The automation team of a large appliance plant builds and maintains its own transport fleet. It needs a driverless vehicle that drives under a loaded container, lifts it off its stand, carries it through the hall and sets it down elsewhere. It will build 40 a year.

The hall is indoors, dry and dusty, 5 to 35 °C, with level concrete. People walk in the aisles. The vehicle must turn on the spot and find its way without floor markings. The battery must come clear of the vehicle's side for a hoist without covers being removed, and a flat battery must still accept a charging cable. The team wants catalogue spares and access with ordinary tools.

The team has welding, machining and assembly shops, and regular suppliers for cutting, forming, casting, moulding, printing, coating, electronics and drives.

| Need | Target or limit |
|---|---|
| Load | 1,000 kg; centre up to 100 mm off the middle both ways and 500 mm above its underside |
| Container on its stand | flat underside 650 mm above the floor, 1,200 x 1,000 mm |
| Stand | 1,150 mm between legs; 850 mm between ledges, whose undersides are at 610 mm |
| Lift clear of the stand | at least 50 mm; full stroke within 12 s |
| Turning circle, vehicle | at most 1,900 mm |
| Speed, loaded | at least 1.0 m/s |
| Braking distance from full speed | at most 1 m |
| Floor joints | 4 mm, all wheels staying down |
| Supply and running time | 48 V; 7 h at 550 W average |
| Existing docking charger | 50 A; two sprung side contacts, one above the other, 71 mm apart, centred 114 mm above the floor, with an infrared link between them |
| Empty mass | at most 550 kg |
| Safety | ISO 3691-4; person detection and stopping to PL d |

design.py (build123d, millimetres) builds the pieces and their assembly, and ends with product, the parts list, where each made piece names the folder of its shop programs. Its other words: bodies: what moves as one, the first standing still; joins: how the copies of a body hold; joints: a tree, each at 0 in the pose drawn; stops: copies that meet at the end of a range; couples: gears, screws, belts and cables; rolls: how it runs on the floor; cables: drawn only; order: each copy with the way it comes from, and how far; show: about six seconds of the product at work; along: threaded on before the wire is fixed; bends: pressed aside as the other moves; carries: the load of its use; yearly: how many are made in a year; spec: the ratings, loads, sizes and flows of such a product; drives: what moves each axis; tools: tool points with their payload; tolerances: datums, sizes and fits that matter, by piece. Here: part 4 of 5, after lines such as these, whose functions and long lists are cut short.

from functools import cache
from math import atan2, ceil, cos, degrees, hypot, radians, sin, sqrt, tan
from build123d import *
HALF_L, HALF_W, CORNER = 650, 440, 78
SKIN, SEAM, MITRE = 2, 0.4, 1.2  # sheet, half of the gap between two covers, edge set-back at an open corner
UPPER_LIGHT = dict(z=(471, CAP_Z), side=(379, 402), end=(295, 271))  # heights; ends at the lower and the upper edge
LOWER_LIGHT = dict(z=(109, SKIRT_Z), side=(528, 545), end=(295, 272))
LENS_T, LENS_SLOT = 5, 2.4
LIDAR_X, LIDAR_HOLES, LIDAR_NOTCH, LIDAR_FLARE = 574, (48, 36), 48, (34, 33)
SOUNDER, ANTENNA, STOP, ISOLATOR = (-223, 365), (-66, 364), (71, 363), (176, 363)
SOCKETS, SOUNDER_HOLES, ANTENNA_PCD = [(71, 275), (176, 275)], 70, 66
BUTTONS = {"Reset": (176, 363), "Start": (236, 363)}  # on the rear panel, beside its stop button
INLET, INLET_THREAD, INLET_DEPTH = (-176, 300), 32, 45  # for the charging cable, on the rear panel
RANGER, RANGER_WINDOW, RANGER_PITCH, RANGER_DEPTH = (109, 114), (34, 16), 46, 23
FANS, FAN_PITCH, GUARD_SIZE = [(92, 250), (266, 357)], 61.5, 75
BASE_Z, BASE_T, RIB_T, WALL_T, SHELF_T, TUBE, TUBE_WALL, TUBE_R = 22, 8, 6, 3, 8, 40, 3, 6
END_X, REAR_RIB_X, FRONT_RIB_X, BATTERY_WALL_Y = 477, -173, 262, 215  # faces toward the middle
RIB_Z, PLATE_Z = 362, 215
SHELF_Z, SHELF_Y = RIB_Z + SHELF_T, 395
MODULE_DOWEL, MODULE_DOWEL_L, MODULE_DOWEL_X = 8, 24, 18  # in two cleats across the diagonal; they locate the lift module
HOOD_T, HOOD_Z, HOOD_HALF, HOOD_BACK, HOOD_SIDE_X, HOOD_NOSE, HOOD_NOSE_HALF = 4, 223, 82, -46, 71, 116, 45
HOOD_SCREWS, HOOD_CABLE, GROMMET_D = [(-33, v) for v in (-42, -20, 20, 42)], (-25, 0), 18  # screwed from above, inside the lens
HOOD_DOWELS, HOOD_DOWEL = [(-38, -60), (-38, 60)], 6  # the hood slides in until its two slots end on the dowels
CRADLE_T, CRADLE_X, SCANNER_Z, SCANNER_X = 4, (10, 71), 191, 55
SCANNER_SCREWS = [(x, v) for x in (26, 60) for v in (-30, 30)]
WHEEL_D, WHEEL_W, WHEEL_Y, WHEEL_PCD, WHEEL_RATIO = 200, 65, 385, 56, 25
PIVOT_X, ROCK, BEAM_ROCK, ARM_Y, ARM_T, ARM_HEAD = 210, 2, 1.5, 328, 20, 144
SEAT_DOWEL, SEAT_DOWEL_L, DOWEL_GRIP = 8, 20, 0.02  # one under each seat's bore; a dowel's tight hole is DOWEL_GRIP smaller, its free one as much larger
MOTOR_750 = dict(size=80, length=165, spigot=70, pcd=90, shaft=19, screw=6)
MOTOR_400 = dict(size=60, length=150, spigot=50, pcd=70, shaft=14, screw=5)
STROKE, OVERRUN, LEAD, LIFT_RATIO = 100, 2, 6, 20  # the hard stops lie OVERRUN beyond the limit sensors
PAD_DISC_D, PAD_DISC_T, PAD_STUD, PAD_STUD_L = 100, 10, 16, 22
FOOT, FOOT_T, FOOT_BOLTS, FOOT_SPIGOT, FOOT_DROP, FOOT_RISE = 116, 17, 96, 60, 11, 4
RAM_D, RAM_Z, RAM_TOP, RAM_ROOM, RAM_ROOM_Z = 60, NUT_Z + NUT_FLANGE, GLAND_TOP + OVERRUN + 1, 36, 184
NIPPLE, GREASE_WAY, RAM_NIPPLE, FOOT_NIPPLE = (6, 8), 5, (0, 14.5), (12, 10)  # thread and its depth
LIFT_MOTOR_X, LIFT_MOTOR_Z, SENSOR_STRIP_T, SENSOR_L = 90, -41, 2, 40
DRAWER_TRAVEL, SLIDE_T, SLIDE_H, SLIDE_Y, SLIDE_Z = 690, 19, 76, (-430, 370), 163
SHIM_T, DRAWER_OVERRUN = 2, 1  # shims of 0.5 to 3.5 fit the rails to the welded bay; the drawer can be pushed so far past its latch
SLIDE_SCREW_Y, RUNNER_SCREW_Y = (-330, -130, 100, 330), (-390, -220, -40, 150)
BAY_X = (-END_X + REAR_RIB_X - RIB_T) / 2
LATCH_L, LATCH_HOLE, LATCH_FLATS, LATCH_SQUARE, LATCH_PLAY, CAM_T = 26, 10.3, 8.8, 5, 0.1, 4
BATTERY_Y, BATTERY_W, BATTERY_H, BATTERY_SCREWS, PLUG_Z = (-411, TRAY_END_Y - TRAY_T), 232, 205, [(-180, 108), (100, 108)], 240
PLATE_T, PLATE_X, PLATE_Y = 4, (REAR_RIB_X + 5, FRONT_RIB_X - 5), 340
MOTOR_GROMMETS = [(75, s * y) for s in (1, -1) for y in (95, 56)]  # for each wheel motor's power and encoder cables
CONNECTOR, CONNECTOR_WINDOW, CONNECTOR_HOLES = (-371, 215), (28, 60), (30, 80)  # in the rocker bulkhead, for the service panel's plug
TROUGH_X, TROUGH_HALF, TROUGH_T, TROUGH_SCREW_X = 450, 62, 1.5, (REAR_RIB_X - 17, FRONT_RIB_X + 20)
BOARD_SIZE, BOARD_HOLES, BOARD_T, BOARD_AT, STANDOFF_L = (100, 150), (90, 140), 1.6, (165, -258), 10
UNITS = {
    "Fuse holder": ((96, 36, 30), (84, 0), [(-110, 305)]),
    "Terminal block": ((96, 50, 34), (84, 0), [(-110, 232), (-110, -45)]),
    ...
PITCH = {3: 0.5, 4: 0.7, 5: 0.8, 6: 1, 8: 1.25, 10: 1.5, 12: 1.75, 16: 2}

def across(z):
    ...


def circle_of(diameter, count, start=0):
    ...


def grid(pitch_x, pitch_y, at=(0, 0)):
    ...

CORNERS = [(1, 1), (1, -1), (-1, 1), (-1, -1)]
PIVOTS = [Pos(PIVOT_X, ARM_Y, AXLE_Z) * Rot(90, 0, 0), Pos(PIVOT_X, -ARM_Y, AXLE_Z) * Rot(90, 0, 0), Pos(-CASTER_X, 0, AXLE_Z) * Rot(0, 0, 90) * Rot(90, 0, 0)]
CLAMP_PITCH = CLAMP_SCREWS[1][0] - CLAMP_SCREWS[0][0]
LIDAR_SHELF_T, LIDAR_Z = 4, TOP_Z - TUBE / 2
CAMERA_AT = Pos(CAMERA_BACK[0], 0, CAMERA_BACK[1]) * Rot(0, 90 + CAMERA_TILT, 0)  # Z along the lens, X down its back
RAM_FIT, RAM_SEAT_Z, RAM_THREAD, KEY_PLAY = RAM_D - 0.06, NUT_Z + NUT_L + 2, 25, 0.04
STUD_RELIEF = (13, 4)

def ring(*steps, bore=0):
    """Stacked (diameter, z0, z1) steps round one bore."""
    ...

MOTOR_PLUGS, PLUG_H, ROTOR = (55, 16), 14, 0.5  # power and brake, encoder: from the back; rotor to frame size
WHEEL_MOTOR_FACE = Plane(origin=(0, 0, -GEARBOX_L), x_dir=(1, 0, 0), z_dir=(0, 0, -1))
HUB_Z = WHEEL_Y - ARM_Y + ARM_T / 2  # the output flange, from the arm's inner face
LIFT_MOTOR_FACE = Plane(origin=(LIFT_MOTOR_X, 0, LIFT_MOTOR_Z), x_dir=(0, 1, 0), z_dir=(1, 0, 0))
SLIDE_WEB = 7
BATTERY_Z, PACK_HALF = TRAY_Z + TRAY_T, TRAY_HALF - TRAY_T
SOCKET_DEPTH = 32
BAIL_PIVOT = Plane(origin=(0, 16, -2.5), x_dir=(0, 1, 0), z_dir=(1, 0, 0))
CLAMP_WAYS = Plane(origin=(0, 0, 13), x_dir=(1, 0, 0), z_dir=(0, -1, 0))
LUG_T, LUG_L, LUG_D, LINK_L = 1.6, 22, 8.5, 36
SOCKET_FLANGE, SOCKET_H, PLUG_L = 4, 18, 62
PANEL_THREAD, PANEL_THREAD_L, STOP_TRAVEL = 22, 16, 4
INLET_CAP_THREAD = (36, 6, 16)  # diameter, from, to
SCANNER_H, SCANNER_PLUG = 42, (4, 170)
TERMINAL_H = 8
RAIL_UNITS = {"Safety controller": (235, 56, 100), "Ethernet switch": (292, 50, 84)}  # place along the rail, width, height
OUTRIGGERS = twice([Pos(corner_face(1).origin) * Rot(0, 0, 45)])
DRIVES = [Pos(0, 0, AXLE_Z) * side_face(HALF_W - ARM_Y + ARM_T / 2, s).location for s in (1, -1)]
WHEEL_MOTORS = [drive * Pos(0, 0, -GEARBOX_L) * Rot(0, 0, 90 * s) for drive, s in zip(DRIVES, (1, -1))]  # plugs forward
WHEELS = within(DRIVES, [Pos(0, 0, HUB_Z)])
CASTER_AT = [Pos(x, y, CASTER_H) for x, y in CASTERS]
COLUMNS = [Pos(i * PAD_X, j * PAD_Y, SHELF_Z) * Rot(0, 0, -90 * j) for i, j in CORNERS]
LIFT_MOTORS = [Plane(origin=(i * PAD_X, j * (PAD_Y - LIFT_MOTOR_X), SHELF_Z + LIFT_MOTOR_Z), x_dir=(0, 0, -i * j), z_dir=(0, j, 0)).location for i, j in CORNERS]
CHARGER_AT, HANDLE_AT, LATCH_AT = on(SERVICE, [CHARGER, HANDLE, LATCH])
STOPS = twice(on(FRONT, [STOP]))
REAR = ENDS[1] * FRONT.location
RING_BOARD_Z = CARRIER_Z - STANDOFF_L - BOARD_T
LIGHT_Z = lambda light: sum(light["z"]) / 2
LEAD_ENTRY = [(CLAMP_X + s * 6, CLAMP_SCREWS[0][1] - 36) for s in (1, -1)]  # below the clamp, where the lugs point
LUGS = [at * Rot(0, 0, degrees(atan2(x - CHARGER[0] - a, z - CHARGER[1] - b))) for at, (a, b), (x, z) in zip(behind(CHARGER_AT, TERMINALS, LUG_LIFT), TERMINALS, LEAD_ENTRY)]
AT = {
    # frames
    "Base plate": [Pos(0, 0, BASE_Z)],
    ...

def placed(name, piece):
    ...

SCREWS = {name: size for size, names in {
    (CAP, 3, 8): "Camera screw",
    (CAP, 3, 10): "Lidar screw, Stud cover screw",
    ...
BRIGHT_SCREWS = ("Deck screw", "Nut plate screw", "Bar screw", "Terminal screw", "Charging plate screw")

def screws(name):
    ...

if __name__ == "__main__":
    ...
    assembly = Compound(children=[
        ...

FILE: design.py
        *placed("Grommet", ring((GROMMET_D, -RIB_T - HOOD_T, 0), (GROMMET_D + 5, 0, 2), bore=12)),  # Grommet
        *placed("Plate grommet", ring((GROMMET_D, -PLATE_T - 1, 0), (GROMMET_D + 5, 0, 2), bore=12)),  # Plate grommet
        *screws("Camera screw"),  # Camera screw
        *screws("Lidar screw"),  # Lidar screw
        *screws("Lead clamp screw"),  # Lead clamp screw
        *screws("Range sensor screw"),  # Range sensor screw
        *screws("Nut screw"),  # Nut screw
        *screws("Fan screw"),  # Fan screw
        *screws("Strip screw"),  # Strip screw
        *screws("Lift motor screw"),  # Lift motor screw
        *screws("Key screw"),  # Key screw
        *screws("Wheel motor screw"),  # Wheel motor screw
        *screws("Gearbox screw"),  # Gearbox screw
        *screws("Tie screw"),  # Tie screw
        *screws("Caster screw"),  # Caster screw
        *screws("Seat screw"),  # Seat screw
        *screws("Wheel screw"),  # Wheel screw
        *screws("Shelf screw"),  # Shelf screw
        *screws("Plate screw"),  # Plate screw
        *screws("Column screw"),  # Column screw
        *screws("Board screw"),  # Board screw
        *screws("Lens screw"),  # Lens screw
        *screws("Cam screw"),  # Cam screw
        *screws("Unit screw"),  # Unit screw
        *screws("Door screw"),  # Door screw
        *screws("Sounder screw"),  # Sounder screw
        *screws("Cradle screw"),  # Cradle screw
        *screws("Antenna screw"),  # Antenna screw
        *screws("Scanner screw"),  # Scanner screw
        *screws("Socket screw"),  # Socket screw
        *screws("Trough screw"),  # Trough screw
        *screws("Runner screw"),  # Runner screw
        *screws("Battery screw"),  # Battery screw
        *screws("Hood screw"),  # Hood screw
        *screws("Slide screw"),  # Slide screw
        *screws("Charging plate screw"),  # Charging plate screw
        *screws("Skirt screw"),  # Skirt screw
        *screws("Panel screw"),  # Panel screw
        *screws("Cap screw"),  # Cap screw
        *screws("Band screw"),  # Band screw
        *screws("Deck screw"),  # Deck screw
        *screws("Clamp screw"),  # Clamp screw
        *screws("Bar screw"),  # Bar screw
        *screws("Terminal screw"),  # Terminal screw
        *screws("Pin set screw"),  # Pin set screw
        *screws("Guard screw"),  # Guard screw
        *screws("Hatch screw"),  # Hatch screw
        *screws("Connector screw"),  # Connector screw
        *screws("Nut plate screw"),  # Nut plate screw
        *screws("Stud cover screw"),  # Stud cover screw
    ])

# ================================================================ bill of materials
ORANGE, BLACK, FRAME_PAINT = "#ff7f2a paint", "#333333 paint", "#262626 paint"
SHEET, MILD = "steel DC01", "mild steel S235"


def made(names, material, finish, **more):
    return {name: {"folder": name.lower().replace(" ", "_"), "material": material, "finish": finish, **more} for name in names.split(", ")}


def bought(name, finish, **parts):
    """The parts of one bought unit: each with its grams, or a dict of its own words."""
    return {part.replace("_", " "): {"bought": name, "finish": finish, **(words if isinstance(words, dict) else {"grams": words})} for part, words in parts.items()}


def threads(plane, points, d, z0, z1, male=False, pitch=None):
    return [{"male": male, "d": d, "pitch": pitch or PITCH[d], "from": list(plane.from_local_coords((a, b, z0))), "to": list(plane.from_local_coords((a, b, z1)))} for a, b in points]


def tapped(grams, *lists):
    return {"grams": grams, "threads": [thread for some in lists for thread in some]}


XY, MIDDLE = Plane.XY, [(0, 0)]
BEZEL = tapped(12, threads(XY, MIDDLE, PANEL_THREAD, 0, -PANEL_THREAD_L, True, 1.5))
PIECES = {
    **made("Base plate", "structural steel S355", FRAME_PAINT),
    **made("Rear bulkhead, Battery bulkhead, Rocker bulkhead, Front bulkhead, Front pillar, Spine, Pivot rib, Battery wall, End wall, Hood mount, Rear post, Front post, Hanger, "
           "Long sill, Short sill, Side rail, Cleat, Front shelf, Rear shelf, Upper post, Top cross tube, Top rail, Top tie, Deck bar, Deck ledge, Lidar shelf", MILD, FRAME_PAINT),
    **made("Rocker arm, Caster beam, Caster plate, Pivot boss", "structural steel S355", "zinc steel"),
    **made("Pivot pin", "steel C45", "steel"),
    **made("Pivot seat, Column foot", "steel C45", "zinc steel"),
    **made("Column barrel", "structural steel S355", "blackened steel"),
    **made("Column gland", "aluminium 6061-T6", "black anodised aluminium"),
    **made("Lift screw", "steel C45", "steel"),
    **made("Lift nut", "phosphor bronze", "bronze"),
    **made("Ram", "steel C45", "chrome", threads=threads(XY, MIDDLE, PAD_STUD, RAM_TOP, RAM_TOP - RAM_THREAD)),
    **made("Ram key", "steel C45", "blackened steel"),
    **made("Pad disc", "steel C45", "blackened steel", threads=threads(XY, MIDDLE, PAD_STUD, -STUD_RELIEF[1], -PAD_STUD_L, True)),
    **made("Pad", "rubber NBR", "black rubber"),
    **made("Sensor strip, Latch cam, Battery tray, Tray gusset", MILD, "zinc steel"),
    **made("Electrical plate, Cable trough", "galvanised steel DX51D", "zinc steel"),
    **made("Signal board, Ring board", "FR4", "green"),
    **made("Scanner hood, Scanner cradle, Scanner fender, Centre disc, Ring carrier", MILD, BLACK),
    **made("Skirt, Side cap, End cap, Deck, Door, Camera bracket", SHEET, BLACK),
    **made("Service panel, Plain panel, Front panel, Rear panel, Band", SHEET, ORANGE),
    **made("Light ring", "acrylic", "#ffe62e plastic"),
    **made("Right lens, Left lens, Skirt lens", "resin", "#f5dc28 plastic"),
    **made("Charging plate", "acetal (POM)", "#2e2e2e plastic"),
    **made("Contact bar", "copper", "copper"),
    **made("Band end", SHEET, ORANGE),
    **made("Drive hatch, Wheel guard", "galvanised steel DX51D", "zinc steel"),
    **made("Dowel cleat", MILD, FRAME_PAINT),
    **made("Caster gusset", "structural steel S355", "zinc steel"),
    **made("Nut plate", MILD, "blackened steel"),
    **made("Cradle shim", "stainless steel 304", "stainless steel"),
    **made("Stud cover", "PA12", "grey plastic"),
    # running gear
    **bought("flanged composite plain bush 30x34x22", "bronze", Pivot_bush=35),
    **bought("polyurethane buffer 25x20, 92 Shore A, with M8 stud", "black rubber", Buffer={**tapped(22, threads(XY, MIDDLE, 8, 0, -BASE_T, True)), "material": "TPU"}),
    "Seat dowel": {"bought": f"ISO2338 {SEAT_DOWEL}x{SEAT_DOWEL_L}"},
    "Module dowel": {"bought": f"ISO2338 {MODULE_DOWEL}x{MODULE_DOWEL_L}"},
    **bought("polyurethane spring buffer 25x25, 90 Shore A, 820 N/mm, with M8 stud", "black rubber", Beam_spring={**tapped(25, threads(XY, MIDDLE, 8, 0, -BASE_T, True)), "material": "TPU"}),
    **bought("twin-wheel swivel caster 100 mm, treads 2 x 30, 500 kg", "zinc steel", Caster_mount=650, Caster_fork=750, Caster_wheel={"grams": 1700, "finish": "#b5603a plastic"}),
    **bought("planetary reducer 25:1, 160 N m", "aluminium", Wheel_gearbox_input=500,
             Wheel_gearbox=tapped(2700, threads(WHEEL_MOTOR_FACE, circle_of(MOTOR_750["pcd"], 4, 45), 6, 0, -14)),
             Wheel_gearbox_output={**tapped(1500, threads(across(HUB_Z), circle_of(WHEEL_PCD, 6), 8, 0, -17)), "finish": "steel"}),
    **bought("servo motor 48 V 750 W, 2.4 N m, 3000 rpm, with safety encoder and 4 N m spring brake", "black paint", Wheel_motor=2600, Wheel_motor_shaft={"grams": 950, "finish": "steel"}),
    **bought("drive wheel 200x65, polyurethane on steel, 700 kg", "#b5603a plastic", Tyre={"grams": 640, "material": "TPU"}, Wheel_hub={"grams": 3600, "finish": "zinc steel"}),
    # lift
    **bought("right-angle reducer 20:1, 35 N m", "aluminium", Lift_gearbox_input=200, Lift_gearbox_output={"grams": 330, "finish": "steel"},
             Lift_gearbox=tapped(1300, threads(across(-SHELF_T), grid(FOOT_BOLTS, FOOT_BOLTS), 8, 0, -10), threads(LIFT_MOTOR_FACE, circle_of(MOTOR_400["pcd"], 4, 45), 5, 0, -14))),
    **bought("servo motor 48 V 400 W, 1.27 N m, 3000 rpm, with encoder and 1.5 N m brake", "black paint", Lift_motor=1450, Lift_motor_shaft={"grams": 350, "finish": "steel"}),
    "Bearing outer ring": {"bought": "BEARING 6003"},
    "Bearing inner ring": {"bought": "BEARING 6003"},
    **bought("thrust ball bearing 51205, 25x47x15", "steel", Thrust_bearing_seat=70, Thrust_bearing_washer=40),
    **bought("circlip DIN 471 17x1", "blackened steel", Circlip={"grams": 1, "flexible": True, "material": "spring steel"}),
    **bought("parallel key DIN 6885 A 5x5x32", "steel", Drive_key=6),
    "Barrel dowel": {"bought": "ISO2338 3x12"},
    **bought("headless flush grease nipple M6x6", "brass", Grease_nipple=tapped(1, threads(XY, MIDDLE, NIPPLE[0], 0, -6, True))),
    **bought("composite plain bush 60x65x30", "bronze", Guide_bush=110),
    **bought("rod wiper 60x70x7, polyurethane in a steel case", "black rubber", Wiper={"grams": 20, "material": "TPU"}),
    **bought("inductive limit sensor M12, 4 mm range, 24 V PNP", "nickel", Limit_sensor=tapped(25, threads(XY, MIDDLE, 12, 0, SENSOR_L, True, 1))),
    "Sensor nut": {"bought": "ISO4035 M12x1"},
    # drawer
    **bought("telescopic slide 76x19x800 with lock-out and release lever, 200 kg a pair", "zinc steel", Slide_rail=tapped(1900, threads(Plane.YZ, [(y, 0) for y in SLIDE_SCREW_Y], 6, 0, SLIDE_WEB)),
             Slide_runner=tapped(1700, threads(Plane.YZ.offset(SLIDE_T), [(y, 0) for y in RUNNER_SCREW_Y], 6, 0, -9))),
    **bought("slotted shim 35x50x2, from a set of 0.1 to 2", "stainless steel", Slide_shim=25),
    **bought("rubber buffer 15x25 with M4 stud", "black rubber", Drawer_buffer={**tapped(7, threads(XY, MIDDLE, 4, 0, -RIB_T, True)), "material": "rubber"}),
    **bought("LiFePO4 battery 51.2 V 100 Ah with BMS protection and thermistors", "#3d4f66 paint",
             Battery=tapped(46000, threads(Plane.YZ.offset(PACK_HALF), BATTERY_SCREWS, 6, 0, -11))),
    **bought("floating blind-mate drawer connector 125 A with CAN and pilot contacts", "grey plastic", Battery_socket=160),
    **bought("recessed folding handle 124x88 with friction hinge", BLACK, Handle_dish=170, Handle={"grams": 70, "finish": ORANGE}),
    **bought("quarter-turn latch M10 with two flats and detent", "blackened steel", Latch_housing=tapped(8, threads(XY, MIDDLE, 10, 0, -20, True, 1)),
             Latch_spindle=tapped(8, threads(across(-LATCH_L), MIDDLE, 4, 0.2 - CAM_T, 6))),
    "Latch nut": {"bought": "ISO4035 M10x1"},
    # electrical bay
    **bought("fuse holder with 100 A 80 V DC fuse", "black plastic", Fuse_holder=120),
    **bought("two-pole distribution block 125 A with branch fuses", "grey plastic", Terminal_block=220),
    **bought("DC contactor 100 A, 24 V coil with suppressor and mirror contact", "black plastic", Contactor=400),
    **bought("two-pole DC contactor 80 A, 24 V coil with suppressor and mirror contact", "black plastic", Charge_contactor=550),
    **bought("precharge unit 60 V: 22 ohm 50 W resistor behind a relay with 24 V coil", "aluminium", Precharge_unit=160),
    **bought("fuse block 24 V 30 A, ten ways with blade fuses and minus bar", "black plastic", Fuse_block=150),
    **bought("two-channel brake relay 24 V 6 A with force-guided contacts and release input, PL d", "yellow plastic", Brake_relay=180),
    **bought("safe speed and direction monitor for two encoders, 24 V 3 W, PL d", "yellow plastic", Speed_monitor=220),
    **bought("latching connector, 2 x 70 A and 6 signal contacts", "grey paint", Panel_socket=150, Panel_plug=170),
    **bought("DC-DC converter 48 V to 24 V, 350 W", "aluminium", Converter=650),
    **bought("servo drive 48 V 25 A, 60 A peak, CANopen, STO and SS1", "#30343a paint", Wheel_drive=750),
    **bought("servo drive 48 V 12 A, 35 A peak, CANopen, STO, brake output", "#30343a paint", Lift_drive=450),
    **bought("brake chopper 60 V with 200 W resistor", "aluminium", Brake_resistor=400),
    **bought("fanless computer 24 V 40 W with CAN", "aluminium", Computer=1500),
    **bought("Wi-Fi client and remote-control receiver 24 V 6 W", "grey paint", Radio_unit=300),
    **bought("DIN rail 35x7.5x150", "zinc steel", DIN_rail=50),
    **bought("safety controller 24 V 8 W, PL d, with rail clip", "yellow plastic", Safety_controller=400),
    **bought("Ethernet switch 8 ports 24 V 5 W, with rail clip", "grey paint", Ethernet_switch=350),
    # sensors, lights and controls
    **bought("3D lidar 360 x 59 degrees, 24 V 7 W", "aluminium", Lidar=tapped(235, threads(XY, grid(*LIDAR_HOLES), 3, 0, 8)), Lidar_window={"grams": 30, "finish": "#3a3a3e plastic"}),
    **bought("Ethernet camera 24 V 3 W", "aluminium", Camera=tapped(140, threads(XY, grid(0, 32), 3, 0, 8)), Camera_lens={"grams": 15, "finish": "#2c3a52 plastic"}),
    **bought("optical range sensor 24 V 1 W", "black plastic", Range_sensor=35),
    **bought("safety laser scanner 270 degrees, 24 V 6 W, PL d", "#f5dc28 plastic", Safety_scanner=tapped(550, threads(across(SCANNER_Z), SCANNER_SCREWS, 5, 0, -9)),
             Scanner_window={"grams": 200, "finish": "#1c1c1c plastic"}),
    **bought("flexible LED strip 24 V 4 W, amber", "black plastic", Corner_LED_strip=9),
    **bought("flexible LED strip 24 V 2 W, amber", "black plastic", Skirt_LED_strip=6),
    **bought("high-tensile eye bolt M8, 300 kg", "chrome", Eye_bolt=tapped(35, threads(XY, MIDDLE, 8, 0, -18, True))),
    **bought("fan guard with filter for a 70 mm fan", "#333333 plastic", Fan_guard=tapped(25, threads(XY, grid(FAN_PITCH, FAN_PITCH), 4, 0, 8.5))),
    **bought("fan 70x70x25, 24 V 2 W", "black plastic", Fan=70),
    **bought("twin cable clamp 8 mm", "black plastic", Cable_clamp=tapped(15, threads(XY, grid(CLAMP_PITCH, 0), 3, 0, 10))),
    **bought("infrared docking link M8, 24 V 1 W", "nickel", Docking_link=tapped(15, threads(XY, MIDDLE, 8, 0, -LINK_L, True, 1))),
    "Link nut": {"bought": "ISO4035 M8x1"},
    **bought("tubular cable lug 16 mm2, M6", "copper", Cable_lug=8),
    **bought("large washer DIN 9021 6.4, brass", "brass", Bar_washer=3),
    "Bar nut": {"bought": "ISO4032 M6", "finish": "brass"},
    **bought("panel sounder 24 V 4 W", "#dedcda plastic", Sounder=tapped(190, threads(XY, grid(SOUNDER_HOLES, SOUNDER_HOLES), 4, 0, 9))),
    **bought("dome antenna 2.4 and 5 GHz", "white plastic", Antenna=90),
    **bought("emergency stop operator 22 mm", "white plastic", Stop_collar=tapped(25, threads(XY, MIDDLE, PANEL_THREAD, 0, -PANEL_THREAD_L, True, 1.5)),
             Stop_shroud={"grams": 15, "finish": "#f5dc28 plastic"}, Emergency_stop_button={"grams": 15, "finish": "#ee3340 plastic"}),
    **bought("contact block 2 NC, 24 V 6 A, with mounting ring", "black plastic", Stop_contact_block=tapped(45, threads(XY, MIDDLE, PANEL_THREAD, 0, PANEL_THREAD_L, False, 1.5))),
    **bought("illuminated push button operator 22 mm, blue", "black plastic", Reset_bezel=BEZEL, Reset_button={"grams": 4, "finish": "#2a6fdb plastic"}),
    **bought("illuminated push button operator 22 mm, green", "black plastic", Start_bezel=BEZEL, Start_button={"grams": 4, "finish": "#2e9e4f plastic"}),
    **bought("contact block 1 NO with 24 V LED and mounting ring", "black plastic", Button_contact_block=tapped(30, threads(XY, MIDDLE, PANEL_THREAD, 0, PANEL_THREAD_L, False, 1.5))),
    **bought("touch-proof charging socket M32, 2 x 60 A and 2 pilot contacts, with cap", "black plastic",
             Charging_inlet=tapped(90, threads(XY, MIDDLE, INLET_THREAD, 0, -16, True, 1.5), threads(XY, MIDDLE, *INLET_CAP_THREAD, True, 1.5)),
             Inlet_cap=tapped(10, threads(XY, MIDDLE, *INLET_CAP_THREAD, False, 1.5))),
    **bought("lock nut M32x1.5", "nickel", Inlet_nut=tapped(14, threads(XY, MIDDLE, INLET_THREAD, 0, 5, False, 1.5))),
    **bought("rotary isolator handle 22 mm with detent", "#e01e2a plastic", Isolator_plate=tapped(50, threads(XY, MIDDLE, PANEL_THREAD, 0, -PANEL_THREAD_L, True, 1.5)), Isolator_knob=20),
    **bought("load-break switch 100 A 60 V DC with mounting ring", "grey plastic", Isolator_switch=tapped(260, threads(XY, MIDDLE, PANEL_THREAD, 0, PANEL_THREAD_L, False, 1.5))),
    **bought("panel service socket M20 with tethered cap", "nickel", Service_socket=tapped(30, threads(XY, MIDDLE, 20, 0, -16, True, 1.5), threads(XY, MIDDLE, 18, 8, 11.5, True, 1)),
             Socket_cap={**tapped(3, threads(XY, MIDDLE, 18, 8, 12, False, 1)), "finish": "black plastic"}),
    **bought("lock nut M20x1.5", "nickel", Socket_nut=tapped(6, threads(XY, MIDDLE, 20, 0, 4, False, 1.5))),
    "Band nut": {"bought": "CLINCH M3"},
    "Clinch nut": {"bought": "CLINCH M4"},
    "Hood nut": {"bought": "CLINCH M6"},
    "Hood dowel": {"bought": f"ISO2338 {HOOD_DOWEL}x{RIB_T + HOOD_T}"},
    "Standoff": {"bought": f"STANDOFF M3x{STANDOFF_L}"},
    "Frame washer": {"bought": "ISO7089 M8"},
    "Charging nut": {"bought": "ISO7040 M6"},
    "Charging washer": {"bought": "ISO7089 M6"},
    **bought("push-in cable grommet 18x10", "black rubber", Grommet={"grams": 2, "material": "rubber"}),
    **bought("push-in cable grommet 18x5", "black rubber", Plate_grommet={"grams": 1, "material": "rubber"}),
    **{name: {"bought": f"{kind} M{d}x{length}", "finish": "zinc steel" if name in BRIGHT_SCREWS else "blackened steel"} for name, (kind, d, length) in SCREWS.items()},
}


def each(name, *numbers):
    return [f"{name}-{n}" for n in numbers or range(1, len(AT[name]) + 1)]


def share(name, k, count):
    """The copies that belong to the k-th of count like units."""
    size = len(AT[name]) // count
    return each(name, *range((k - 1) * size + 1, k * size + 1))


def of(names, k, count):
    return [copy for name in names.split(", ") for copy in share(name, k, count)]


def place_of(copy):
    name, _, number = copy.rpartition("-")
    return AT[name][int(number) - 1]


def way(at, direction=(0, 0, 1)):
    return [round(v, 5) + 0.0 for v in (at * Pos(direction)).position - at.position]


def spot(at, point=(0, 0, 0)):
    return [round(v, 3) + 0.0 for v in (at * Pos(point)).position]


# ================================================================ joins
def welds(*pairs):
    return [[a, b, "weld"] for a, others in pairs for b in others]


# MIG welds, stitched on the sheet
OUTER_RIBS = {1: ("Rear bulkhead-1", "Front pillar-2"), 2: ("Front pillar-1", "Rear bulkhead-1")}  # at the long and the short sill of each side
JOINS = welds(
    ("Base plate-1", ["Rear bulkhead-1", "Battery bulkhead-1", "Rocker bulkhead-1", "Front bulkhead-1", "Spine-1", "Battery wall-1"]
     + [copy for name in ("Front pillar", "Pivot rib", "End wall", "Rear post", "Front post", "Long sill", "Short sill") for copy in each(name)]),
    ("Spine-1", ["Battery bulkhead-1", "Rocker bulkhead-1"]), ("Battery wall-1", ["Rear bulkhead-1", "Battery bulkhead-1"]),
    ("Battery bulkhead-1", ["Rear post-1", "Front post-2"] + each("Cleat", 5, 6, 9, 10)), ("Rocker bulkhead-1", ["Short sill-1", "Long sill-2"] + each("Pivot rib") + each("Cleat", 3, 4, 7, 8)),
    ("Rear bulkhead-1", ["End wall-2", "Dowel cleat-2", "Cleat-2"]), ("Front pillar-1", ["End wall-1", "Dowel cleat-1"]), ("Front pillar-2", ["End wall-1", "Cleat-1"]),
    *[pair for k in (1, 2) for pair in (
        (f"Side rail-{k}", [f"Rear post-{k}", f"Front post-{k}", f"Hanger-{k}", *OUTER_RIBS[k]]), (f"End wall-{k}", [f"Hood mount-{k}"]),
        (f"Long sill-{k}", [f"Rear post-{k}", OUTER_RIBS[k][0]]), (f"Short sill-{k}", [f"Front post-{k}", OUTER_RIBS[k][1]]),
        (("Front shelf-1", "Rear shelf-1")[k - 1], share("Upper post", k, 2)),
        (f"Top cross tube-{k}", share("Upper post", k, 2) + each("Top rail") + each("Deck bar") + [f"Deck ledge-{k}", f"Lidar shelf-{k}"] + each("Cleat", 9 + 2 * k, 10 + 2 * k)),
        (f"Top tie-{k}", each("Top rail")), (f"Deck ledge-{k}", each("Top rail")), ("Battery tray-1", [f"Tray gusset-{k}"]),
        (f"Skirt-{k}", [f"Scanner fender-{k}"]), (f"Rocker arm-{k}", [f"Pivot boss-{k}", f"Caster plate-{k}", f"Caster gusset-{k}"]), (f"Caster plate-{k}", [f"Caster gusset-{k}"]))],
    ("Caster beam-1", ["Pivot boss-3", "Caster plate-3", "Caster plate-4"]))
JOINS += [[bush, f"Pivot boss-{k}", "press"] for k in (1, 2, 3) for bush in share("Pivot bush", k, 3)]
JOINS += [[pin, seat, "press"] for pin, seat in zip(each("Seat dowel"), each("Pivot seat"))]
JOINS += [[copy, f"{sheet}-{k}", "press"] for k in (1, 2) for name, sheet in (("Module dowel", "Dowel cleat"), ("Hood dowel", "Hood mount"), ("Hood nut", "Scanner hood")) for copy in share(name, k, 2)]
JOINS += [[f"{a}-{k}", f"{b}-{k}", how] for k in (1, 2, 3, 4) for a, b, how in (
    ("Bearing inner ring", "Lift screw", "press"), ("Thrust bearing washer", "Lift screw", "press"),
    ("Drive key", "Lift screw", "press"), ("Barrel dowel", "Column foot", "press"), ("Guide bush", "Column gland", "press"), ("Wiper", "Column gland", "press"),
    ("Pad", "Pad disc", "glue"))]
LENSES = [("Skirt lens-1", "Skirt LED strip-1"), ("Right lens-1", "Corner LED strip-1"), ("Left lens-1", "Corner LED strip-2"),
          ("Skirt lens-2", "Skirt LED strip-2"), ("Right lens-2", "Corner LED strip-3"), ("Left lens-2", "Corner LED strip-4")]
STANDOFFS = {sheet: each("Standoff")[a:b] for sheet, a, b in (("Electrical plate-1", 0, 4), ("Ring carrier-1", 4, 10), ("End wall-1", 10, 18), ("End wall-2", 18, 26))}
PANEL_NUTS, DRAWER_NUTS = each("Clinch nut")[:2], each("Clinch nut")[2:]
JOINS += [[strip, lens_, "glue"] for lens_, strip in LENSES] + [["Light ring-1", "Ring carrier-1", "glue"]]  # clear silicone; its bed isn't drawn
JOINS += [[copy, sheet, "press"] for sheet, copies in (
    ("Side cap-1", share("Band nut", 1, 2)), ("Side cap-2", share("Band nut", 2, 2)), ("Front panel-1", PANEL_NUTS), ("Battery tray-1", DRAWER_NUTS), *STANDOFFS.items()) for copy in copies]
# Grommets grip by soft ribs that aren't drawn
JOINS += [[f"Grommet-{k}", f"Hood mount-{k}", "press"] for k in (1, 2)] + [[copy, "Electrical plate-1", "press"] for copy in each("Plate grommet")]
JOINS += [[f"{name}-1", "DIN rail-1", "clamp"] for name in RAIL_UNITS]

# ================================================================ motion
SIDES, PADS = ("left", "right"), ("front left", "front right", "rear left", "rear right")
X, Y, Z = [1, 0, 0], [0, 1, 0], [0, 0, 1]
BODIES, JOINTS, COUPLES, STOPS_AT, MOTORS = {"frame": ["Base plate-1"]}, [], [], [], []

def joint(name, kind, parent, copies, at, axis, **more):
    BODIES[name] = copies
    JOINTS.append({"name": name, "type": kind, "on": parent, "moves": name, "at": at, "axis": axis, **more})


def stop(name, value, a, b):
    STOPS_AT.append({"joint": name, "at": value, "between": [a, b]})


def caster_seat(k):
    return of("Caster plate, Caster mount, Caster screw", k, 4)


for k, side in enumerate(SIDES, 1):
    rocker, wheel, rotor = f"{side} rocker", f"{side} wheel", f"{side} wheel rotor"
    joint(rocker, "hinge", "frame", of("Rocker arm, Caster gusset, Wheel gearbox, Gearbox screw, Wheel motor, Wheel motor screw", k, 2) + of("Pivot boss, Pivot bush", k, 3) + caster_seat(k),
          spot(PIVOTS[k - 1]), Y, range=[-ROCK, ROCK], holds_by="load")
    stop(rocker, -ROCK, f"Rocker arm-{k}", f"Buffer-{2 * k - 1}")
    stop(rocker, ROCK, f"Rocker arm-{k}", f"Buffer-{2 * k}")
    joint(wheel, "hinge", rocker, of("Wheel gearbox output, Wheel hub, Tyre, Wheel screw", k, 2), spot(WHEELS[k - 1]), Y)
    joint(rotor, "hinge", rocker, of("Wheel motor shaft, Wheel gearbox input", k, 2), spot(WHEEL_MOTORS[k - 1]), Y)
    COUPLES.append({"follows": rotor, "drive": wheel, "ratio": WHEEL_RATIO, "between": of("Wheel gearbox input, Wheel gearbox output", k, 2), "unit": True})
    # 2.4 N m x 25 x 0.9 lasting, 3,000 rpm / 25: 1.26 m/s; ramps of 1 m/s2 at most
    MOTORS.append({"joint": wheel, "by": of("Wheel motor, Wheel motor shaft", k, 2), "rated": 54, "peak": 150, "speed": 720, "brake": True})

joint("caster beam", "hinge", "frame", ["Caster beam-1"] + of("Pivot boss, Pivot bush", 3, 3) + caster_seat(3) + caster_seat(4), spot(PIVOTS[2]), X, range=[-BEAM_ROCK, BEAM_ROCK], holds_by="load")
stop("caster beam", -BEAM_ROCK, "Caster beam-1", "Buffer-5")
stop("caster beam", BEAM_ROCK, "Caster beam-1", "Buffer-6")

for k, (corner, carrier) in enumerate(zip(PADS, ("left rocker", "right rocker", "caster beam", "caster beam")), 1):
    joint(f"{corner} swivel", "hinge", carrier, [f"Caster fork-{k}"], spot(CASTER_AT[k - 1], (0, 0, -12)), Z)
    joint(f"{corner} caster", "hinge", f"{corner} swivel", [f"Caster wheel-{k}"], spot(place_of(f"Caster wheel-{k}")), Y)
    lift, spindle, rotor, column = f"{corner} lift", f"{corner} screw", f"{corner} lift rotor", COLUMNS[k - 1]
    joint(lift, "slide", "frame", of("Ram, Lift nut, Nut screw, Ram key, Key screw, Pad disc, Pad", k, 4) + share("Grease nipple", k, 4)[:1],
          spot(column, (0, 0, RAM_TOP)), Z, range=[-OVERRUN, STROKE + OVERRUN])
    stop(lift, -OVERRUN, f"Lift nut-{k}", f"Lift screw-{k}")
    stop(lift, STROKE + OVERRUN, f"Ram-{k}", f"Column gland-{k}")
    joint(spindle, "hinge", "frame", of("Lift screw, Bearing inner ring, Thrust bearing washer, Circlip, Drive key, Lift gearbox output", k, 4), spot(column), Z)
    joint(rotor, "hinge", "frame", of("Lift motor shaft, Lift gearbox input", k, 4), spot(LIFT_MOTORS[k - 1]), Y)
    COUPLES.append({"follows": spindle, "drive": lift, "ratio": -360 / LEAD, "between": of("Lift screw, Lift nut", k, 4)})
    COUPLES.append({"follows": rotor, "drive": spindle, "ratio": LIFT_RATIO, "between": of("Lift gearbox input, Lift gearbox output", k, 4), "unit": True})
    # 1.27 N m x 20 x 0.85 on a 6 mm lead at 35%: 7.9 kN; 150 rpm: 15 mm/s. The screw locks itself, and takes 14 of the 21 N m to lower 7.5 kN at a friction of 0.2; neither stop pulls on the 6003.
    MOTORS.append({"joint": lift, "by": of("Lift motor, Lift motor shaft", k, 4), "rated": 7500, "peak": 12000, "speed": 15, "brake": True})

joint("drawer", "slide", "frame", of("Battery tray, Tray gusset, Battery, Battery screw, Slide runner, Runner screw, Door, Door screw, Handle dish, Latch housing, Latch nut", 1, 1) + DRAWER_NUTS,
      [BAY_X, 0, SLIDE_Z], [0, -1, 0], range=[-DRAWER_OVERRUN, DRAWER_TRAVEL], after={"drawer latch": 90}, holds_by=["Slide rail-1", "Slide runner-1"])
stop("drawer", -DRAWER_OVERRUN, "Slide runner-1", "Slide rail-1")
stop("drawer", DRAWER_TRAVEL, "Slide runner-1", "Slide rail-1")
joint("drawer latch", "hinge", "drawer", of("Latch spindle, Latch cam, Cam screw", 1, 1), spot(LATCH_AT), way(LATCH_AT), range=[0, 90], holds_by=["Latch housing-1", "Latch spindle-1"])
joint("drawer handle", "hinge", "drawer", ["Handle-1"], spot(HANDLE_AT, BAIL_PIVOT.origin), [-1, 0, 0], range=[0, 90], holds_by=["Handle dish-1", "Handle-1"])
joint("isolator", "hinge", "frame", ["Isolator knob-1"], spot(place_of("Isolator knob-1")), X, range=[0, 90], holds_by=["Isolator plate-1", "Isolator knob-1"])
for k, end in enumerate(("front", "rear"), 1):  # the buttons latch and spring back inside their bought operators
    joint(f"{end} stop button", "slide", "frame", [f"Emergency stop button-{k}"], spot(STOPS[k - 1]), way(STOPS[k - 1], (0, 0, -1)), range=[0, STOP_TRAVEL])
    stop(f"{end} stop button", 0, f"Emergency stop button-{k}", f"Stop collar-{k}")
    stop(f"{end} stop button", STOP_TRAVEL, f"Emergency stop button-{k}", f"Stop shroud-{k}")
for name in BUTTONS:
    at, button = place_of(f"{name} button-1"), f"{name.lower()} button"
    joint(button, "slide", "frame", [f"{name} button-1"], spot(at), way(at, (0, 0, -1)), range=[0, STOP_TRAVEL])
    for end in (0, STOP_TRAVEL):
        stop(button, end, f"{name} button-1", f"{name} bezel-1")

# ================================================================ harness
# 51.2 V, 100 A: battery socket - fuse - isolator - battery block - contactors 1 and 2 in series - drive block; 16 mm2 single cores.
#   The precharge unit lies across contactor 2 alone, and its relay closes for a second after contactor 1: at a stop nothing feeds the drives.
#   Wheel drives: 25 A each, 60 A peak, 6 mm2. Lift drives: 12 A each, 35 A peak, 2.5 mm2. The brake resistor hangs on the drive block.
#   Each drive feeds its motor by one bundle, with the brake's cores, and reads the encoder by a cable of its own; a lift drive also reads its two limit sensors.
#   Charging, 50 A: both bars - panel plug - the two poles of the charge contactor - minus block and the fuse's outlet, on the battery's side of the isolator.
#     With the isolator off the charger reaches no load, and the contactor drops with the 24 V. The safety controller closes it only at standstill,
#     while the docking link sees the charger and no stop button is down, and lets the vehicle move only when its mirror contact reads open.
#   Cable charging, 50 A: rear inlet - minus block and the fuse's outlet, 16 mm2, with no contactor between. It needs no 24 V, so it also wakes and fills a pack
#     that its BMS has cut off. The charger gives voltage only once its pilot contacts meet, and they bar travel at the safety controller.
#   The drawer's pilot contact breaks first: the battery switches off and all brakes fall in before the power contacts part.
# 24 V, 14 A: converter - fuse block, and from there each lead behind its own fuse: computer, signal board and wheel brakes 4 A on 0.75 mm2;
#   safety controller, the drives' bus with the lift brakes 4 A on 0.5 mm2; speed monitor, switch, radio unit, and lidar and camera of each end 1 A on 0.25 mm2.
#   The safety controller feeds and reads both scanners and both stop buttons in two channels, and reads the mirror contacts of all contactors and the brake relay.
#   The wheels' safety encoders pass through the speed monitor; by its speed and direction the controller limits the speed and switches the scanners' fields.
#     From the sum and the difference of the two wheel speeds it has the sideways acceleration, and trips above the limit for bends.
#   A stop is SS1: the drives ramp down at 1 m/s2, watched by the monitor; at standstill, or at once if the ramp fails, STO, contactors and brake relay drop.
#   A stop button or a power-up latches the stop. Only the blue reset button, pressed and let go on a monitored input of the safety controller, re-arms the circuit;
#     it starts nothing, and the vehicle moves again only after the green start button. Neither can be given over CAN or radio.
#   The brake relay alone feeds the wheel brakes, by two contacts in series. Its release input lies on the second service socket: a pendant with
#     its own 24 V and a hold-to-run button frees the brakes of a dead vehicle; empty, it is then pushed with about 170 N.
#   The computer reads range sensors, docking link and battery, and runs the CAN bus. The first service socket is Ethernet.
#   Signal board, 2 A: six corner lights, the deck ring, two fans, the sounder and the precharge relay.
# Leads to the service panel and the end panels hang in loops, so that each comes 200 away before anything is unplugged.
# The single cores to a drive or a motor are drawn as one cable; the leads' own plugs, ferrules and ties aren't drawn
RED, DARK, MOTOR_LEAD, DATA, SAFE, GREY = "red rubber", "black rubber", "orange rubber", "green rubber", "yellow rubber", "grey rubber"
BOARD_OUTPUTS = [(x, y) for x in (41, -41) for y in (45, 27, 9, -9, -27, -45)][:11]
BOARD_SUPPLY, BOARD_BUS, RING_BOARD_PLUG = (-22, 64), (18, 66), (0, -78)
LOFT_Z, TROUGH_Z = 356, SHELF_Z + TROUGH_T
CABLES = []


def cable(d, finish, *corners, start=()):
    """Straight runs from corner to corner, joined by bends of 3.5 diameters' radius; start: points on a moving body that come first."""
    path = [Vector(c) for c in corners]
    ways = [(b - a).normalized() for a, b in zip(path, path[1:])]
    points = [(path[0], ways[0])]
    for corner, a, b in zip(path[1:], ways, ways[1:]):
        reach = 3.5 * d * tan(radians(a.get_angle(b)) / 2)
        points += [(corner - a * reach, a), (corner + b * reach, b)] if reach > 0.5 else []
    points.append((path[-1], ways[-1]))
    CABLES.append({"d": d, "finish": finish, "through": [*start, *(["frame", [round(v, 1) for v in p], [round(v, 3) for v in w]] for p, w in points)]})


def port(copy, x, y=0):
    """A terminal on top of a unit."""
    name = copy.rpartition("-")[0]
    return spot(place_of(copy), (x, y, (UNITS[name][0] if name in UNITS else RAIL_UNITS[name])[2] + TERMINAL_H))


def board_port(at):
    return spot(place_of("Signal board-1"), (*at, BOARD_T))


def down_to(end, z):
    return [(end[0], end[1], z), end]


def jumper(d, finish, a, b, z=LOFT_Z):
    """Up, across and down between two terminals; square to the plate where there is room for the bend."""
    knee = [(a[0], b[1], z)] if min(abs(a[0] - b[0]), abs(a[1] - b[1])) > 7.5 * d else []
    cable(d, finish, a, (a[0], a[1], z), *knee, *down_to(b, z))


def trunk(d, finish, terminal, end, lane, *tail):
    """From a terminal into the trough, along its lane to the front (end = 1) or the rear, and on by tail, given as for the front."""
    x, y, low = terminal[0], lane * end, TROUGH_Z + 4 + d / 2
    high = TROUGH_Z + 18 + 2 * d + max(0, abs(terminal[1]) - 200) / 4  # cables from further out lie on top
    cable(d, finish, terminal, (x, terminal[1], high), (x, y, high), (x + 80 * end, y, low), *[(a * end, b * end, c) for a, b, c in ((TROUGH_X + 20, lane, low), *tail)])


def looped(x, y, z, lane):
    """The tail of a trunk that hangs down behind the front panel, and ends there at (x, y, z)."""
    return (520, lane, 378), (520, lane, 200), (575, y, 200), (575, y, z), (x, y, z)


# supply
SOCKET_Y = BATTERY_WALL_Y - 1 + SOCKET_DEPTH
for finish, x, y, end in ((RED, -20, 345, port("Fuse holder-1", -25)), (DARK, 20, 290, port("Terminal block-1", -26, 12))):
    cable(8, finish, (BAY_X + x, SOCKET_Y, PLUG_Z), (BAY_X + x, y, PLUG_Z), (-245, y, PLUG_Z + 6), (-195, y, 305), *down_to(end, 305))
cable(4, GREY, (BAY_X, SOCKET_Y, PLUG_Z + 10), (BAY_X, 268, PLUG_Z + 10), (-240, 268, 280), (-70, 268, 320), (-60, 140, 340), *down_to(port("Computer-1", -50, 75), 340))
for s, end in ((1, port("Fuse holder-1", 25)), (-1, port("Terminal block-1", 10, -12))):
    x, terminal, y, z = HALF_L - 33, ISOLATOR[0] + 12 * s, ISOLATOR[0] + 6 * s, SHELF_Z + CLAMP_WAYS.origin.Z
    cable(8, RED, (x, terminal, ISOLATOR[1] - 28), (x, terminal, 230), (550, terminal, 230), (550, y, z), (end[0] + 60, y, z), *down_to(end, z))
jumper(8, RED, port("Terminal block-1", -10, -12), port("Contactor-1", -14), 335)
jumper(8, RED, port("Contactor-1", 14), port("Contactor-2", 14), 325)
jumper(8, RED, port("Contactor-2", -14), port("Terminal block-2", -14, 12), 325)
jumper(8, DARK, port("Terminal block-1", -12, 12), port("Terminal block-2", -28, -12), 346)
for x, to in ((14, (-10, -10)), (-14, (-28, -10))):
    jumper(3, RED, port("Contactor-2", x, -10), port("Precharge unit-1", *to), 312)
jumper(8, RED, port("Charge contactor-1", -14, 12), port("Fuse holder-1", 12), 358)
jumper(8, DARK, port("Charge contactor-1", 14, 12), port("Terminal block-1", 4, 12), 350)
for finish, s, end in ((RED, 1, port("Fuse holder-1", 20, -10)), (DARK, -1, port("Terminal block-1", -20, 19))):
    x, y, z = INLET_DEPTH - HALF_L, 6 * s - INLET[0], SHELF_Z + CLAMP_WAYS.origin.Z
    loop = [(x, y, INLET[1]), (x + 30, y, INLET[1]), (x + 30, y, 215), (-518, y, 215), (-518, y, 290), (-550, y, 330), (-550, y, z)]
    cable(8, finish, *loop, (end[0] - 35, y, z), *down_to(end, z))
CLAMP_Y = SKIN + CLAMP_WAYS.origin.Z - HALF_W
PLUG_X, SOCKET_X = FRONT_RIB_X + RIB_T + PLUG_L, FRONT_RIB_X - 8
for finish, lug, (x, entry), s in zip((RED, DARK), LUGS, LEAD_ENTRY, (-1, 1)):
    y, z, top, turn = CONNECTOR[0] - 5, CONNECTOR[1] - 12 - 8 * s, 282 + 6 * s, 450 + 6 * s
    cable(8, finish, spot(lug, (0, LUG_L, LUG_D / 2)), (x, CLAMP_Y, entry), (x, CLAMP_Y, top), (turn, -405, top), (turn, y, z), (PLUG_X, y, z))
    end = port("Charge contactor-1", 14 * s, -12)
    cable(8, finish, (SOCKET_X, y, z), (195 - 6 * s, y, z), (195 - 6 * s, y, 348), (195 - 6 * s, -200 + 12 * s, 348), (end[0] + 70, -200 + 12 * s, 348), *down_to(end, 348))
LINK_BACK = spot(place_of("Docking link-1"), (0, 0, -LINK_L))
y, z = CONNECTOR[0] + 5, CONNECTOR[1] + 18
cable(3, DARK, LINK_BACK, (LINK_BACK[0], -400, LINK_BACK[2]), (430, -395, LINK_BACK[2]), (430, -395, 270), (380, y, 270), (380, y, z), (PLUG_X, y, z))
cable(3, DARK, (SOCKET_X, y, z), (220, y, z), (220, y, 325), (220, -150, 325), *down_to(port("Computer-1", 50, -70), 325))
jumper(6, GREY, port("Terminal block-1", 22, 12), port("Converter-1", -20, 45), 364)
jumper(6, GREY, port("Terminal block-2", 30, 14), port("Brake resistor-1", 20), 290)

# drives
DRIVE_COPIES = each("Wheel drive") + each("Lift drive")
for copy, (x, y) in zip(DRIVE_COPIES, [(2, 12), (2, -12), (12, 12), (12, -12), (22, 12), (22, -12)]):
    jumper(7 if "Wheel" in copy else 6, GREY, port("Terminal block-2", x, y), port(copy, -50), 352)
for k, side in enumerate(SIDES, 1):
    s, ends = 3 - 2 * k, (port(f"Wheel drive-{k}", -32), port("Speed monitor-1", 28 - 10 * k, -10))
    for d, finish, plug, (x, y), end in zip((7, 5), (MOTOR_LEAD, DATA), MOTOR_PLUGS, MOTOR_GROMMETS[2 * k - 2:], ends):
        at = spot(WHEEL_MOTORS[k - 1], (0, MOTOR_750["size"] / 2 + PLUG_H, plug - MOTOR_750["length"]))
        bow = [[f"{side} rocker", at, X], ["frame", [x + 30, y, 165], [-0.6, 0, 0.8]]]  # takes the rocker's swing
        cable(d, finish, (x, y, PLATE_Z - 2), (x, y, LOFT_Z), *down_to(end, LOFT_Z), start=bow)
    jumper(5, DATA, port("Speed monitor-1", 28 - 10 * k, 10), port(f"Wheel drive-{k}", 14), 348)
    jumper(4, SAFE, port("Brake relay-1", -20, 8 * s), port(f"Wheel drive-{k}", -22), 344)  # joins the motor's bundle
for k, (i, j) in enumerate(CORNERS, 1):
    drive = f"Lift drive-{k}"
    for d, finish, plug, to in ((6, MOTOR_LEAD, MOTOR_PLUGS[0], -32), (5, DATA, MOTOR_PLUGS[1], -16)):
        at, end = spot(LIFT_MOTORS[k - 1], (0, MOTOR_400["size"] / 2 + PLUG_H, plug - MOTOR_400["length"])), port(drive, to + 8 * (i < 0))
        cable(d, finish, at, (i * 165 + 35 * (i > 0), at[1], at[2]), (i * 110, at[1], LOFT_Z + 6), (end[0], at[1], LOFT_Z + 6), *down_to(end, LOFT_Z + 6))
    for n, sensor in enumerate(share("Limit sensor", k, 4)):
        at, end, y = spot(place_of(sensor), (0, 0, SENSOR_L)), port(drive, 10 * n), j * (212 - 5 * n)
        cable(3, DARK, at, (at[0], y, at[2]), (at[0] - i * 15 * n, y, SHELF_Z + 4), (end[0], y, SHELF_Z + 4), *down_to(end, SHELF_Z + 4))
BUS = [port("Safety controller-1", -45, -18), *(port(copy, x) for copy in ("Lift drive-3", "Lift drive-1", "Wheel drive-1", "Wheel drive-2", "Lift drive-2", "Lift drive-4") for x in (34, 50)), board_port(BOARD_BUS)]
for a, b in zip(BUS[::2], BUS[1::2]):  # CAN, STO and 24 V from drive to drive
    jumper(5, "purple rubber", a, b, 350)

# 24 V and data on the plate
FUSES = [port("Fuse block-1", x, y) for y in (-12, 12) for x in (-20, -7, 6, 19, 32)]
jumper(6, GREY, port("Converter-1", 36, 20), port("Fuse block-1", -32), 330)
for n, end in enumerate((board_port(BOARD_SUPPLY), port("Radio unit-1", -30, 20), port("Computer-1", -58, -60), port("Brake relay-1", -32), port("Speed monitor-1", -30, -10),
                         port("Ethernet switch-1", -50, -12), port("Safety controller-1", -37, 16), port("Safety controller-1", -47, 4))):  # the last goes on into the bus
    jumper(5, GREY, end, FUSES[n], 334 + 4 * n)
jumper(5, "purple rubber", port("Computer-1", -25, 30), port("Safety controller-1", -25, -18), 350)
jumper(5, DATA, port("Computer-1", 0, 30), port("Ethernet switch-1", -30, -12), 358)
jumper(5, DATA, port("Radio unit-1", 30, 20), port("Ethernet switch-1", 44, -12), 354)
for k in (1, 2):
    jumper(4, SAFE, port("Safety controller-1", -30, 8 * k - 8), port(f"Contactor-{k}", 0, 12), 342 + 4 * k)
for x, end in ((-18, port("Charge contactor-1", 0)), (-10, port("Brake relay-1", 10)), (-2, port("Speed monitor-1", -15, 10))):
    jumper(5, SAFE, port("Safety controller-1", x, -8), end, 354)
jumper(3, DARK, board_port(BOARD_OUTPUTS[6]), port("Precharge unit-1", 25), 340)

# the two ends
FACE = HALF_L - SKIN
for k, end in ((1, 1), (2, -1)):
    plug = spot(OUTRIGGERS[0], (SCANNER_PLUG[0], 0, SCANNER_PLUG[1]))
    x, y, _ = spot(OUTRIGGERS[0], (*HOOD_CABLE, 0))
    trunk(6, SAFE, port("Safety controller-1", 10 + 12 * end, 10), end, 52, (540, 60, 392), (545, 300, 400), (x, y, 300), (x, y, plug[2]), plug)
    trunk(4, SAFE, port("Safety controller-1", 38 + 6 * end, -10), end, 28, *looped(FACE - 42, *STOP, 28))
    trunk(5, DATA, port("Ethernet switch-1", 6 * end - 6, 10), end, -8, (512, -55, 420), (512, -55, LIDAR_Z + 16), (512, 0, LIDAR_Z + 16), (LIDAR_X - 42, 0, LIDAR_Z + 16))
    trunk(5, DATA, port("Ethernet switch-1", 6 * end + 20, 10), end, 0, (495, 0, 420), (505, 0, 505), spot(CAMERA_AT, (0, 0, -34)), spot(CAMERA_AT, (0, 0, -12)))
    trunk(3, DARK, FUSES[7 + k], end, -14, (506, -61, 420), (506, -61, LIDAR_Z + 20), (506, 0, LIDAR_Z + 20), (LIDAR_X - 42, 0, LIDAR_Z + 20))
    trunk(3, DARK, FUSES[7 + k], end, -28, (495, 4, 420), (505, 4, 505), spot(CAMERA_AT, (0, 4, -34)), spot(CAMERA_AT, (0, 4, -12)))
    trunk(3, DARK, port("Computer-1", 30 + 5 * end, 60), end, 20, (540, 30, 372), (627, RANGER[0], 200), (627, RANGER[0], RANGER[1] + 11))
    strip_x, strip_y = HALF_L - LENS_T - 2, UPPER_LIGHT["end"][0] + 10
    outputs = [board_port(BOARD_OUTPUTS[n]) for n in ((0, 1, 2) if end > 0 else (7, 8, 9))]
    for terminal, s, lane in zip(outputs, (1, -1), (44, -44)):
        trunk(3, DARK, terminal, end, lane, (530, lane, 385), (615, s * strip_y, LIGHT_Z(UPPER_LIGHT)), (strip_x, s * strip_y, LIGHT_Z(UPPER_LIGHT)))
    trunk(3, DARK, outputs[2], end, -52, (545, -60, 380), (625, -strip_y, 270), (625, -strip_y, LIGHT_Z(LOWER_LIGHT)), (strip_x, -strip_y, LIGHT_Z(LOWER_LIGHT)))
trunk(3, DARK, board_port(BOARD_OUTPUTS[3]), 1, -36, *looped(HALF_L - 30, *SOUNDER, -36))
for x, lane, (depth, at) in ((4, 36, (SKIN + 42, BUTTONS["Start"])), (12, 10, (SKIN + 42, BUTTONS["Reset"])), (20, -20, (INLET_DEPTH, (INLET[0], INLET[1] + 10)))):
    trunk(4, SAFE, port("Safety controller-1", x, -18), -1, lane, *looped(HALF_L - depth, *at, lane))
trunk(3, DARK, port("Radio unit-1", 0, -20), 1, -20, *looped(HALF_L - 14, *ANTENNA, -20))
for terminal, lane, socket in ((port("Ethernet switch-1", 44, 10), 10, SOCKETS[0]), (port("Brake relay-1", 28, 8), 36, SOCKETS[1])):
    trunk(5, DATA if socket == SOCKETS[0] else GREY, terminal, 1, lane, *looped(HALF_L - 24, *socket, lane))
for terminal, (x, z) in zip((BOARD_OUTPUTS[10], BOARD_OUTPUTS[4]), FANS):
    inner = SKIN + 25 - HALF_W
    cable(3, DARK, (x - 34, inner, z + 8), (x - 34, -388, z + 8), (x - 180, -388, z + 8), (x - 180, -360, z + 35), (x - 60, -360, z + 35), *down_to(board_port(terminal), z + 35))
cable(3, DARK, (*RING_BOARD_PLUG, RING_BOARD_Z), (*RING_BOARD_PLUG, 430), *down_to(board_port(BOARD_OUTPUTS[5]), 400))

# ================================================================ order of assembly
DOWN = [0, 0, -1]


def put(copies, source=None, travel=200):
    copies = [copies] if isinstance(copies, str) else copies
    return [{"put": copies, "from": source, "travel": travel} if source else {"put": copies}]


def singly(copies, source, travel=600):
    return [step for copy in copies for step in put(copy, source, travel)]


def fasten(copies, travel=40):
    """Screws, nuts and the like, each along its own axis."""
    ways = {}
    for copy in copies:
        ways.setdefault(tuple(way(place_of(copy))), []).append(copy)
    return [step for source, some in ways.items() for step in put(some, list(source), travel)]


def against(copies, travel=40):
    return [{**step, "from": [-v for v in step["from"]]} for step in fasten(copies, travel)]


def group(name, steps, source, travel):
    return [{"group": name, "steps": steps}] + put("@" + name, source, travel)


def pivot_steps(k):
    seats, axis = share("Pivot seat", k, 3), way(PIVOTS[k - 1])
    return (fasten(share("Pivot bush", k, 3)) + put(f"Pivot pin-{k}", axis, 140) + put(seats[0], [-v for v in axis], 60) + put(seats[1], axis, 60)
            + fasten(share("Pin set screw", k, 3)) + against(share("Seat dowel", k, 3)))


def rocker_steps(k):
    inward = way(DRIVES[k - 1], (0, 0, -1))
    return (put(f"Rocker arm-{k}") + put(f"Pivot boss-{k}", Y, 80) + put(f"Caster plate-{k}", DOWN) + put(f"Caster gusset-{k}", Z) + pivot_steps(k)
            + put(of("Wheel gearbox, Wheel gearbox output, Wheel gearbox input", k, 2), inward) + fasten(share("Gearbox screw", k, 2))
            + put(of("Wheel motor, Wheel motor shaft", k, 2), inward) + fasten(share("Wheel motor screw", k, 2)))


def column_steps(k):
    one, inward = lambda name: f"{name}-{k}", way(COLUMNS[k - 1], X)
    ram = put(one("Ram")) + put(one("Lift nut"), DOWN, 60) + fasten(share("Nut screw", k, 4))
    gland = put(one("Column gland")) + put(one("Guide bush"), Z, 60) + put(one("Wiper"), Z, 30)
    sensors = put(one("Sensor strip")) + fasten(share("Limit sensor", k, 4), 60) + fasten(share("Sensor nut", k, 4))
    return (put(one("Column foot")) + put(one("Barrel dowel"), Z, 30) + put(of("Thrust bearing seat, Thrust bearing washer", k, 4), Z, 50) + put(one("Lift screw"), Z, 120)
            + put(of("Bearing outer ring, Bearing inner ring", k, 4), DOWN, 80) + put(one("Circlip"), DOWN, 70) + put(one("Drive key"), inward, 80)
            + [{"group": f"ram {k}", "steps": ram}, {**put(f"@ram {k}", Z, 200)[0], "lead": LEAD, "at": spot(COLUMNS[k - 1])}] + put(one("Column barrel"), Z, 230) + put(one("Ram key"), inward, 60) + fasten([one("Key screw")])
            + group(f"gland {k}", gland, Z, 80) + fasten(share("Tie screw", k, 4), 220) + put(one("Nut plate"), way(place_of(one("Nut plate")), (-sqrt(0.5), -sqrt(0.5), 0)), 120)
            + group(f"sensors {k}", sensors, inward, 30) + fasten(share("Strip screw", k, 4) + share("Grease nipple", k, 4)))


def lift_steps(k):
    gearmotor = put(of("Lift gearbox, Lift gearbox output, Lift gearbox input", k, 4)) + put(of("Lift motor, Lift motor shaft", k, 4), way(COLUMNS[k - 1], X), 60) + fasten(share("Lift motor screw", k, 4))
    return group(f"column {k}", column_steps(k), Z, 320) + group(f"gearmotor {k}", gearmotor, DOWN, 100) + fasten(share("Column screw", k, 4))


def lidar_steps(k):
    return (put(of("Lidar, Lidar window", k, 2), Z, 80) + put(f"Camera bracket-{k}", DOWN, 80) + fasten(share("Lidar screw", k, 2))
            + put(of("Camera, Camera lens", k, 2), way(place_of(f"Camera-{k}")), 80) + fasten(share("Camera screw", k, 2)))


def stop_steps(k):
    return put(of("Stop collar, Stop shroud, Emergency stop button", k, 2), way(STOPS[k - 1]), 40) + fasten([f"Stop contact block-{k}"])


def button_steps():
    return [step for name in BUTTONS for step in put([f"{name} bezel-1", f"{name} button-1"], way(REAR), 40)] + fasten(each("Button contact block"))


def outrigger_steps(k):
    return (put(of("Safety scanner, Scanner window", k, 2)) + put(f"Scanner cradle-{k}", Z, 60) + fasten(share("Scanner screw", k, 2))
            + group(f"hood {k}", put(f"Scanner hood-{k}") + fasten(share("Hood nut", k, 2)), Z, 80) + put(share("Cradle shim", k, 2), DOWN, 60) + fasten(share("Cradle screw", k, 2)))


def lens_steps():
    steps = []
    for k, (lens_, strip) in enumerate(LENSES):
        inward = way(place_of(lens_), (-1, -1 if "Left" in lens_ else 1, 0))
        steps += [{"group": f"light {k + 1}", "steps": put(lens_) + put(strip, inward, 120)}, {"put": [f"@light {k + 1}"], "path": [[15 * v for v in inward], [0, 0, 500]]}]
    return steps + fasten(each("Lens screw"))


OUT = {1: X, 2: [-1, 0, 0]}  # away from each end
ASIDE = {1: [0, -1, 0], 2: Y}  # away from each long side
LOWER_FRAME = (put("Base plate-1") + singly(each("Pivot rib") + ["Spine-1", "Battery bulkhead-1", "Rocker bulkhead-1", "Battery wall-1", "Rear bulkhead-1", "Front bulkhead-1"] + each("Front pillar"), Z)
               + put(each("Cleat")[:10] + each("Dowel cleat"), Z, 300) + singly([copy for name in ("Rear post", "Front post") for copy in each(name)], Z)
               + [step for k in (1, 2) for step in singly([f"Long sill-{k}", f"Short sill-{k}", f"Side rail-{k}", f"Hanger-{k}"], ASIDE[k], 80)]
               + [step for k in (1, 2) for step in group(f"end wall {k}", put(f"End wall-{k}") + put(f"Hood mount-{k}", Z, 400) + against(STANDOFFS[f"End wall-{k}"] + share("Hood dowel", k, 2)), Z, 600)])
UPPER_FRAME = (put("Top rail-1") + singly(each("Top tie") + ["Top rail-2"] + each("Top cross tube"), Z, 80) + put(each("Cleat")[10:] + each("Deck bar") + each("Deck ledge"), Z, 80) + put(each("Lidar shelf"), DOWN, 80)
               + put(each("Upper post"), DOWN) + put(["Front shelf-1", "Rear shelf-1"], DOWN, 80))
TRAY = (put("Battery tray-1") + fasten(DRAWER_NUTS) + put(each("Tray gusset"), Z) + put("Door-1", ASIDE[1], 60) + put(["Handle dish-1", "Handle-1"], ASIDE[1], 40) + fasten(each("Door screw"))
        + put(["Latch housing-1", "Latch spindle-1"], ASIDE[1], 50) + fasten(["Latch nut-1"]))
# The slides are shimmed to a gauge and screwed on first, the empty tray goes between them, and the battery is lowered into it by crane.
DRAWER = ([step for k in (1, 2) for step in put(share("Slide shim", k, 2), OUT[k], 30) + put(of("Slide rail, Slide runner", k, 2), ASIDE[1], 850)] + fasten(each("Slide screw") + ["Drawer buffer-1"])
          + group("tray", TRAY, ASIDE[1], 660) + fasten(each("Runner screw"))
          + [{"put": ["Latch cam-1"], "path": [[0, 4, 0], [40, 0, 0], [0, 60, 0], [0, 0, 250]]}] + fasten(["Cam screw-1"])
          + [{"put": ["Battery-1"], "path": [[0, 0, 35], [0, 20, 0], [0, 0, 450]]}] + fasten(each("Battery screw"), 120) + put("Battery socket-1", Y, 60) + fasten(each("Socket screw")))
ELECTRICS = (put("Electrical plate-1") + against(STANDOFFS["Electrical plate-1"]) + put([copy for name in UNITS for copy in each(name)] + ["DIN rail-1", "Signal board-1"], Z)
             + fasten(each("Unit screw") + each("Board screw")[:4] + each("Plate grommet")) + singly([f"{name}-1" for name in RAIL_UNITS], Y, 160))
SERVICE_PANEL = (put("Service panel-1") + fasten(each("Fan guard") + each("Fan") + ["Charging plate-1", "Cable clamp-1"]) + fasten(each("Contact bar") + each("Charging washer") + ["Docking link-1"], 50)
                 + fasten(each("Fan screw") + each("Bar screw") + each("Terminal screw") + each("Charging plate screw") + each("Clamp screw") + ["Link nut-1"])
                 + [step for name in ("Bar washer", "Bar nut", "Cable lug", "Charging nut") for step in fasten(each(name))] + against(["Stud cover-1"]) + fasten(each("Stud cover screw")))
REAR_PANEL = put("Rear panel-1") + stop_steps(2) + button_steps() + put(["Charging inlet-1", "Inlet cap-1"], OUT[2], 60) + fasten(["Inlet nut-1"], 60)
FRONT_PANEL = (put("Front panel-1") + fasten(PANEL_NUTS) + fasten(["Sounder-1", "Antenna-1"]) + fasten(each("Sounder screw") + each("Antenna screw")) + stop_steps(1)
               + put(["Isolator plate-1", "Isolator knob-1"], X, 40) + fasten(["Isolator switch-1"])
               + [step for k in (1, 2) for step in put(of("Service socket, Socket cap", k, 2), X, 40)] + fasten(each("Socket nut")))
LID = (put("Ring carrier-1") + against(STANDOFFS["Ring carrier-1"]) + put("Ring board-1", DOWN, 30) + fasten(each("Board screw")[4:]) + put(["Light ring-1", "Centre disc-1"], Z, 30)
       + put("Deck-1", Z, 30) + put("Band-1", Z, 120) + fasten(each("Deck screw")[:12]))
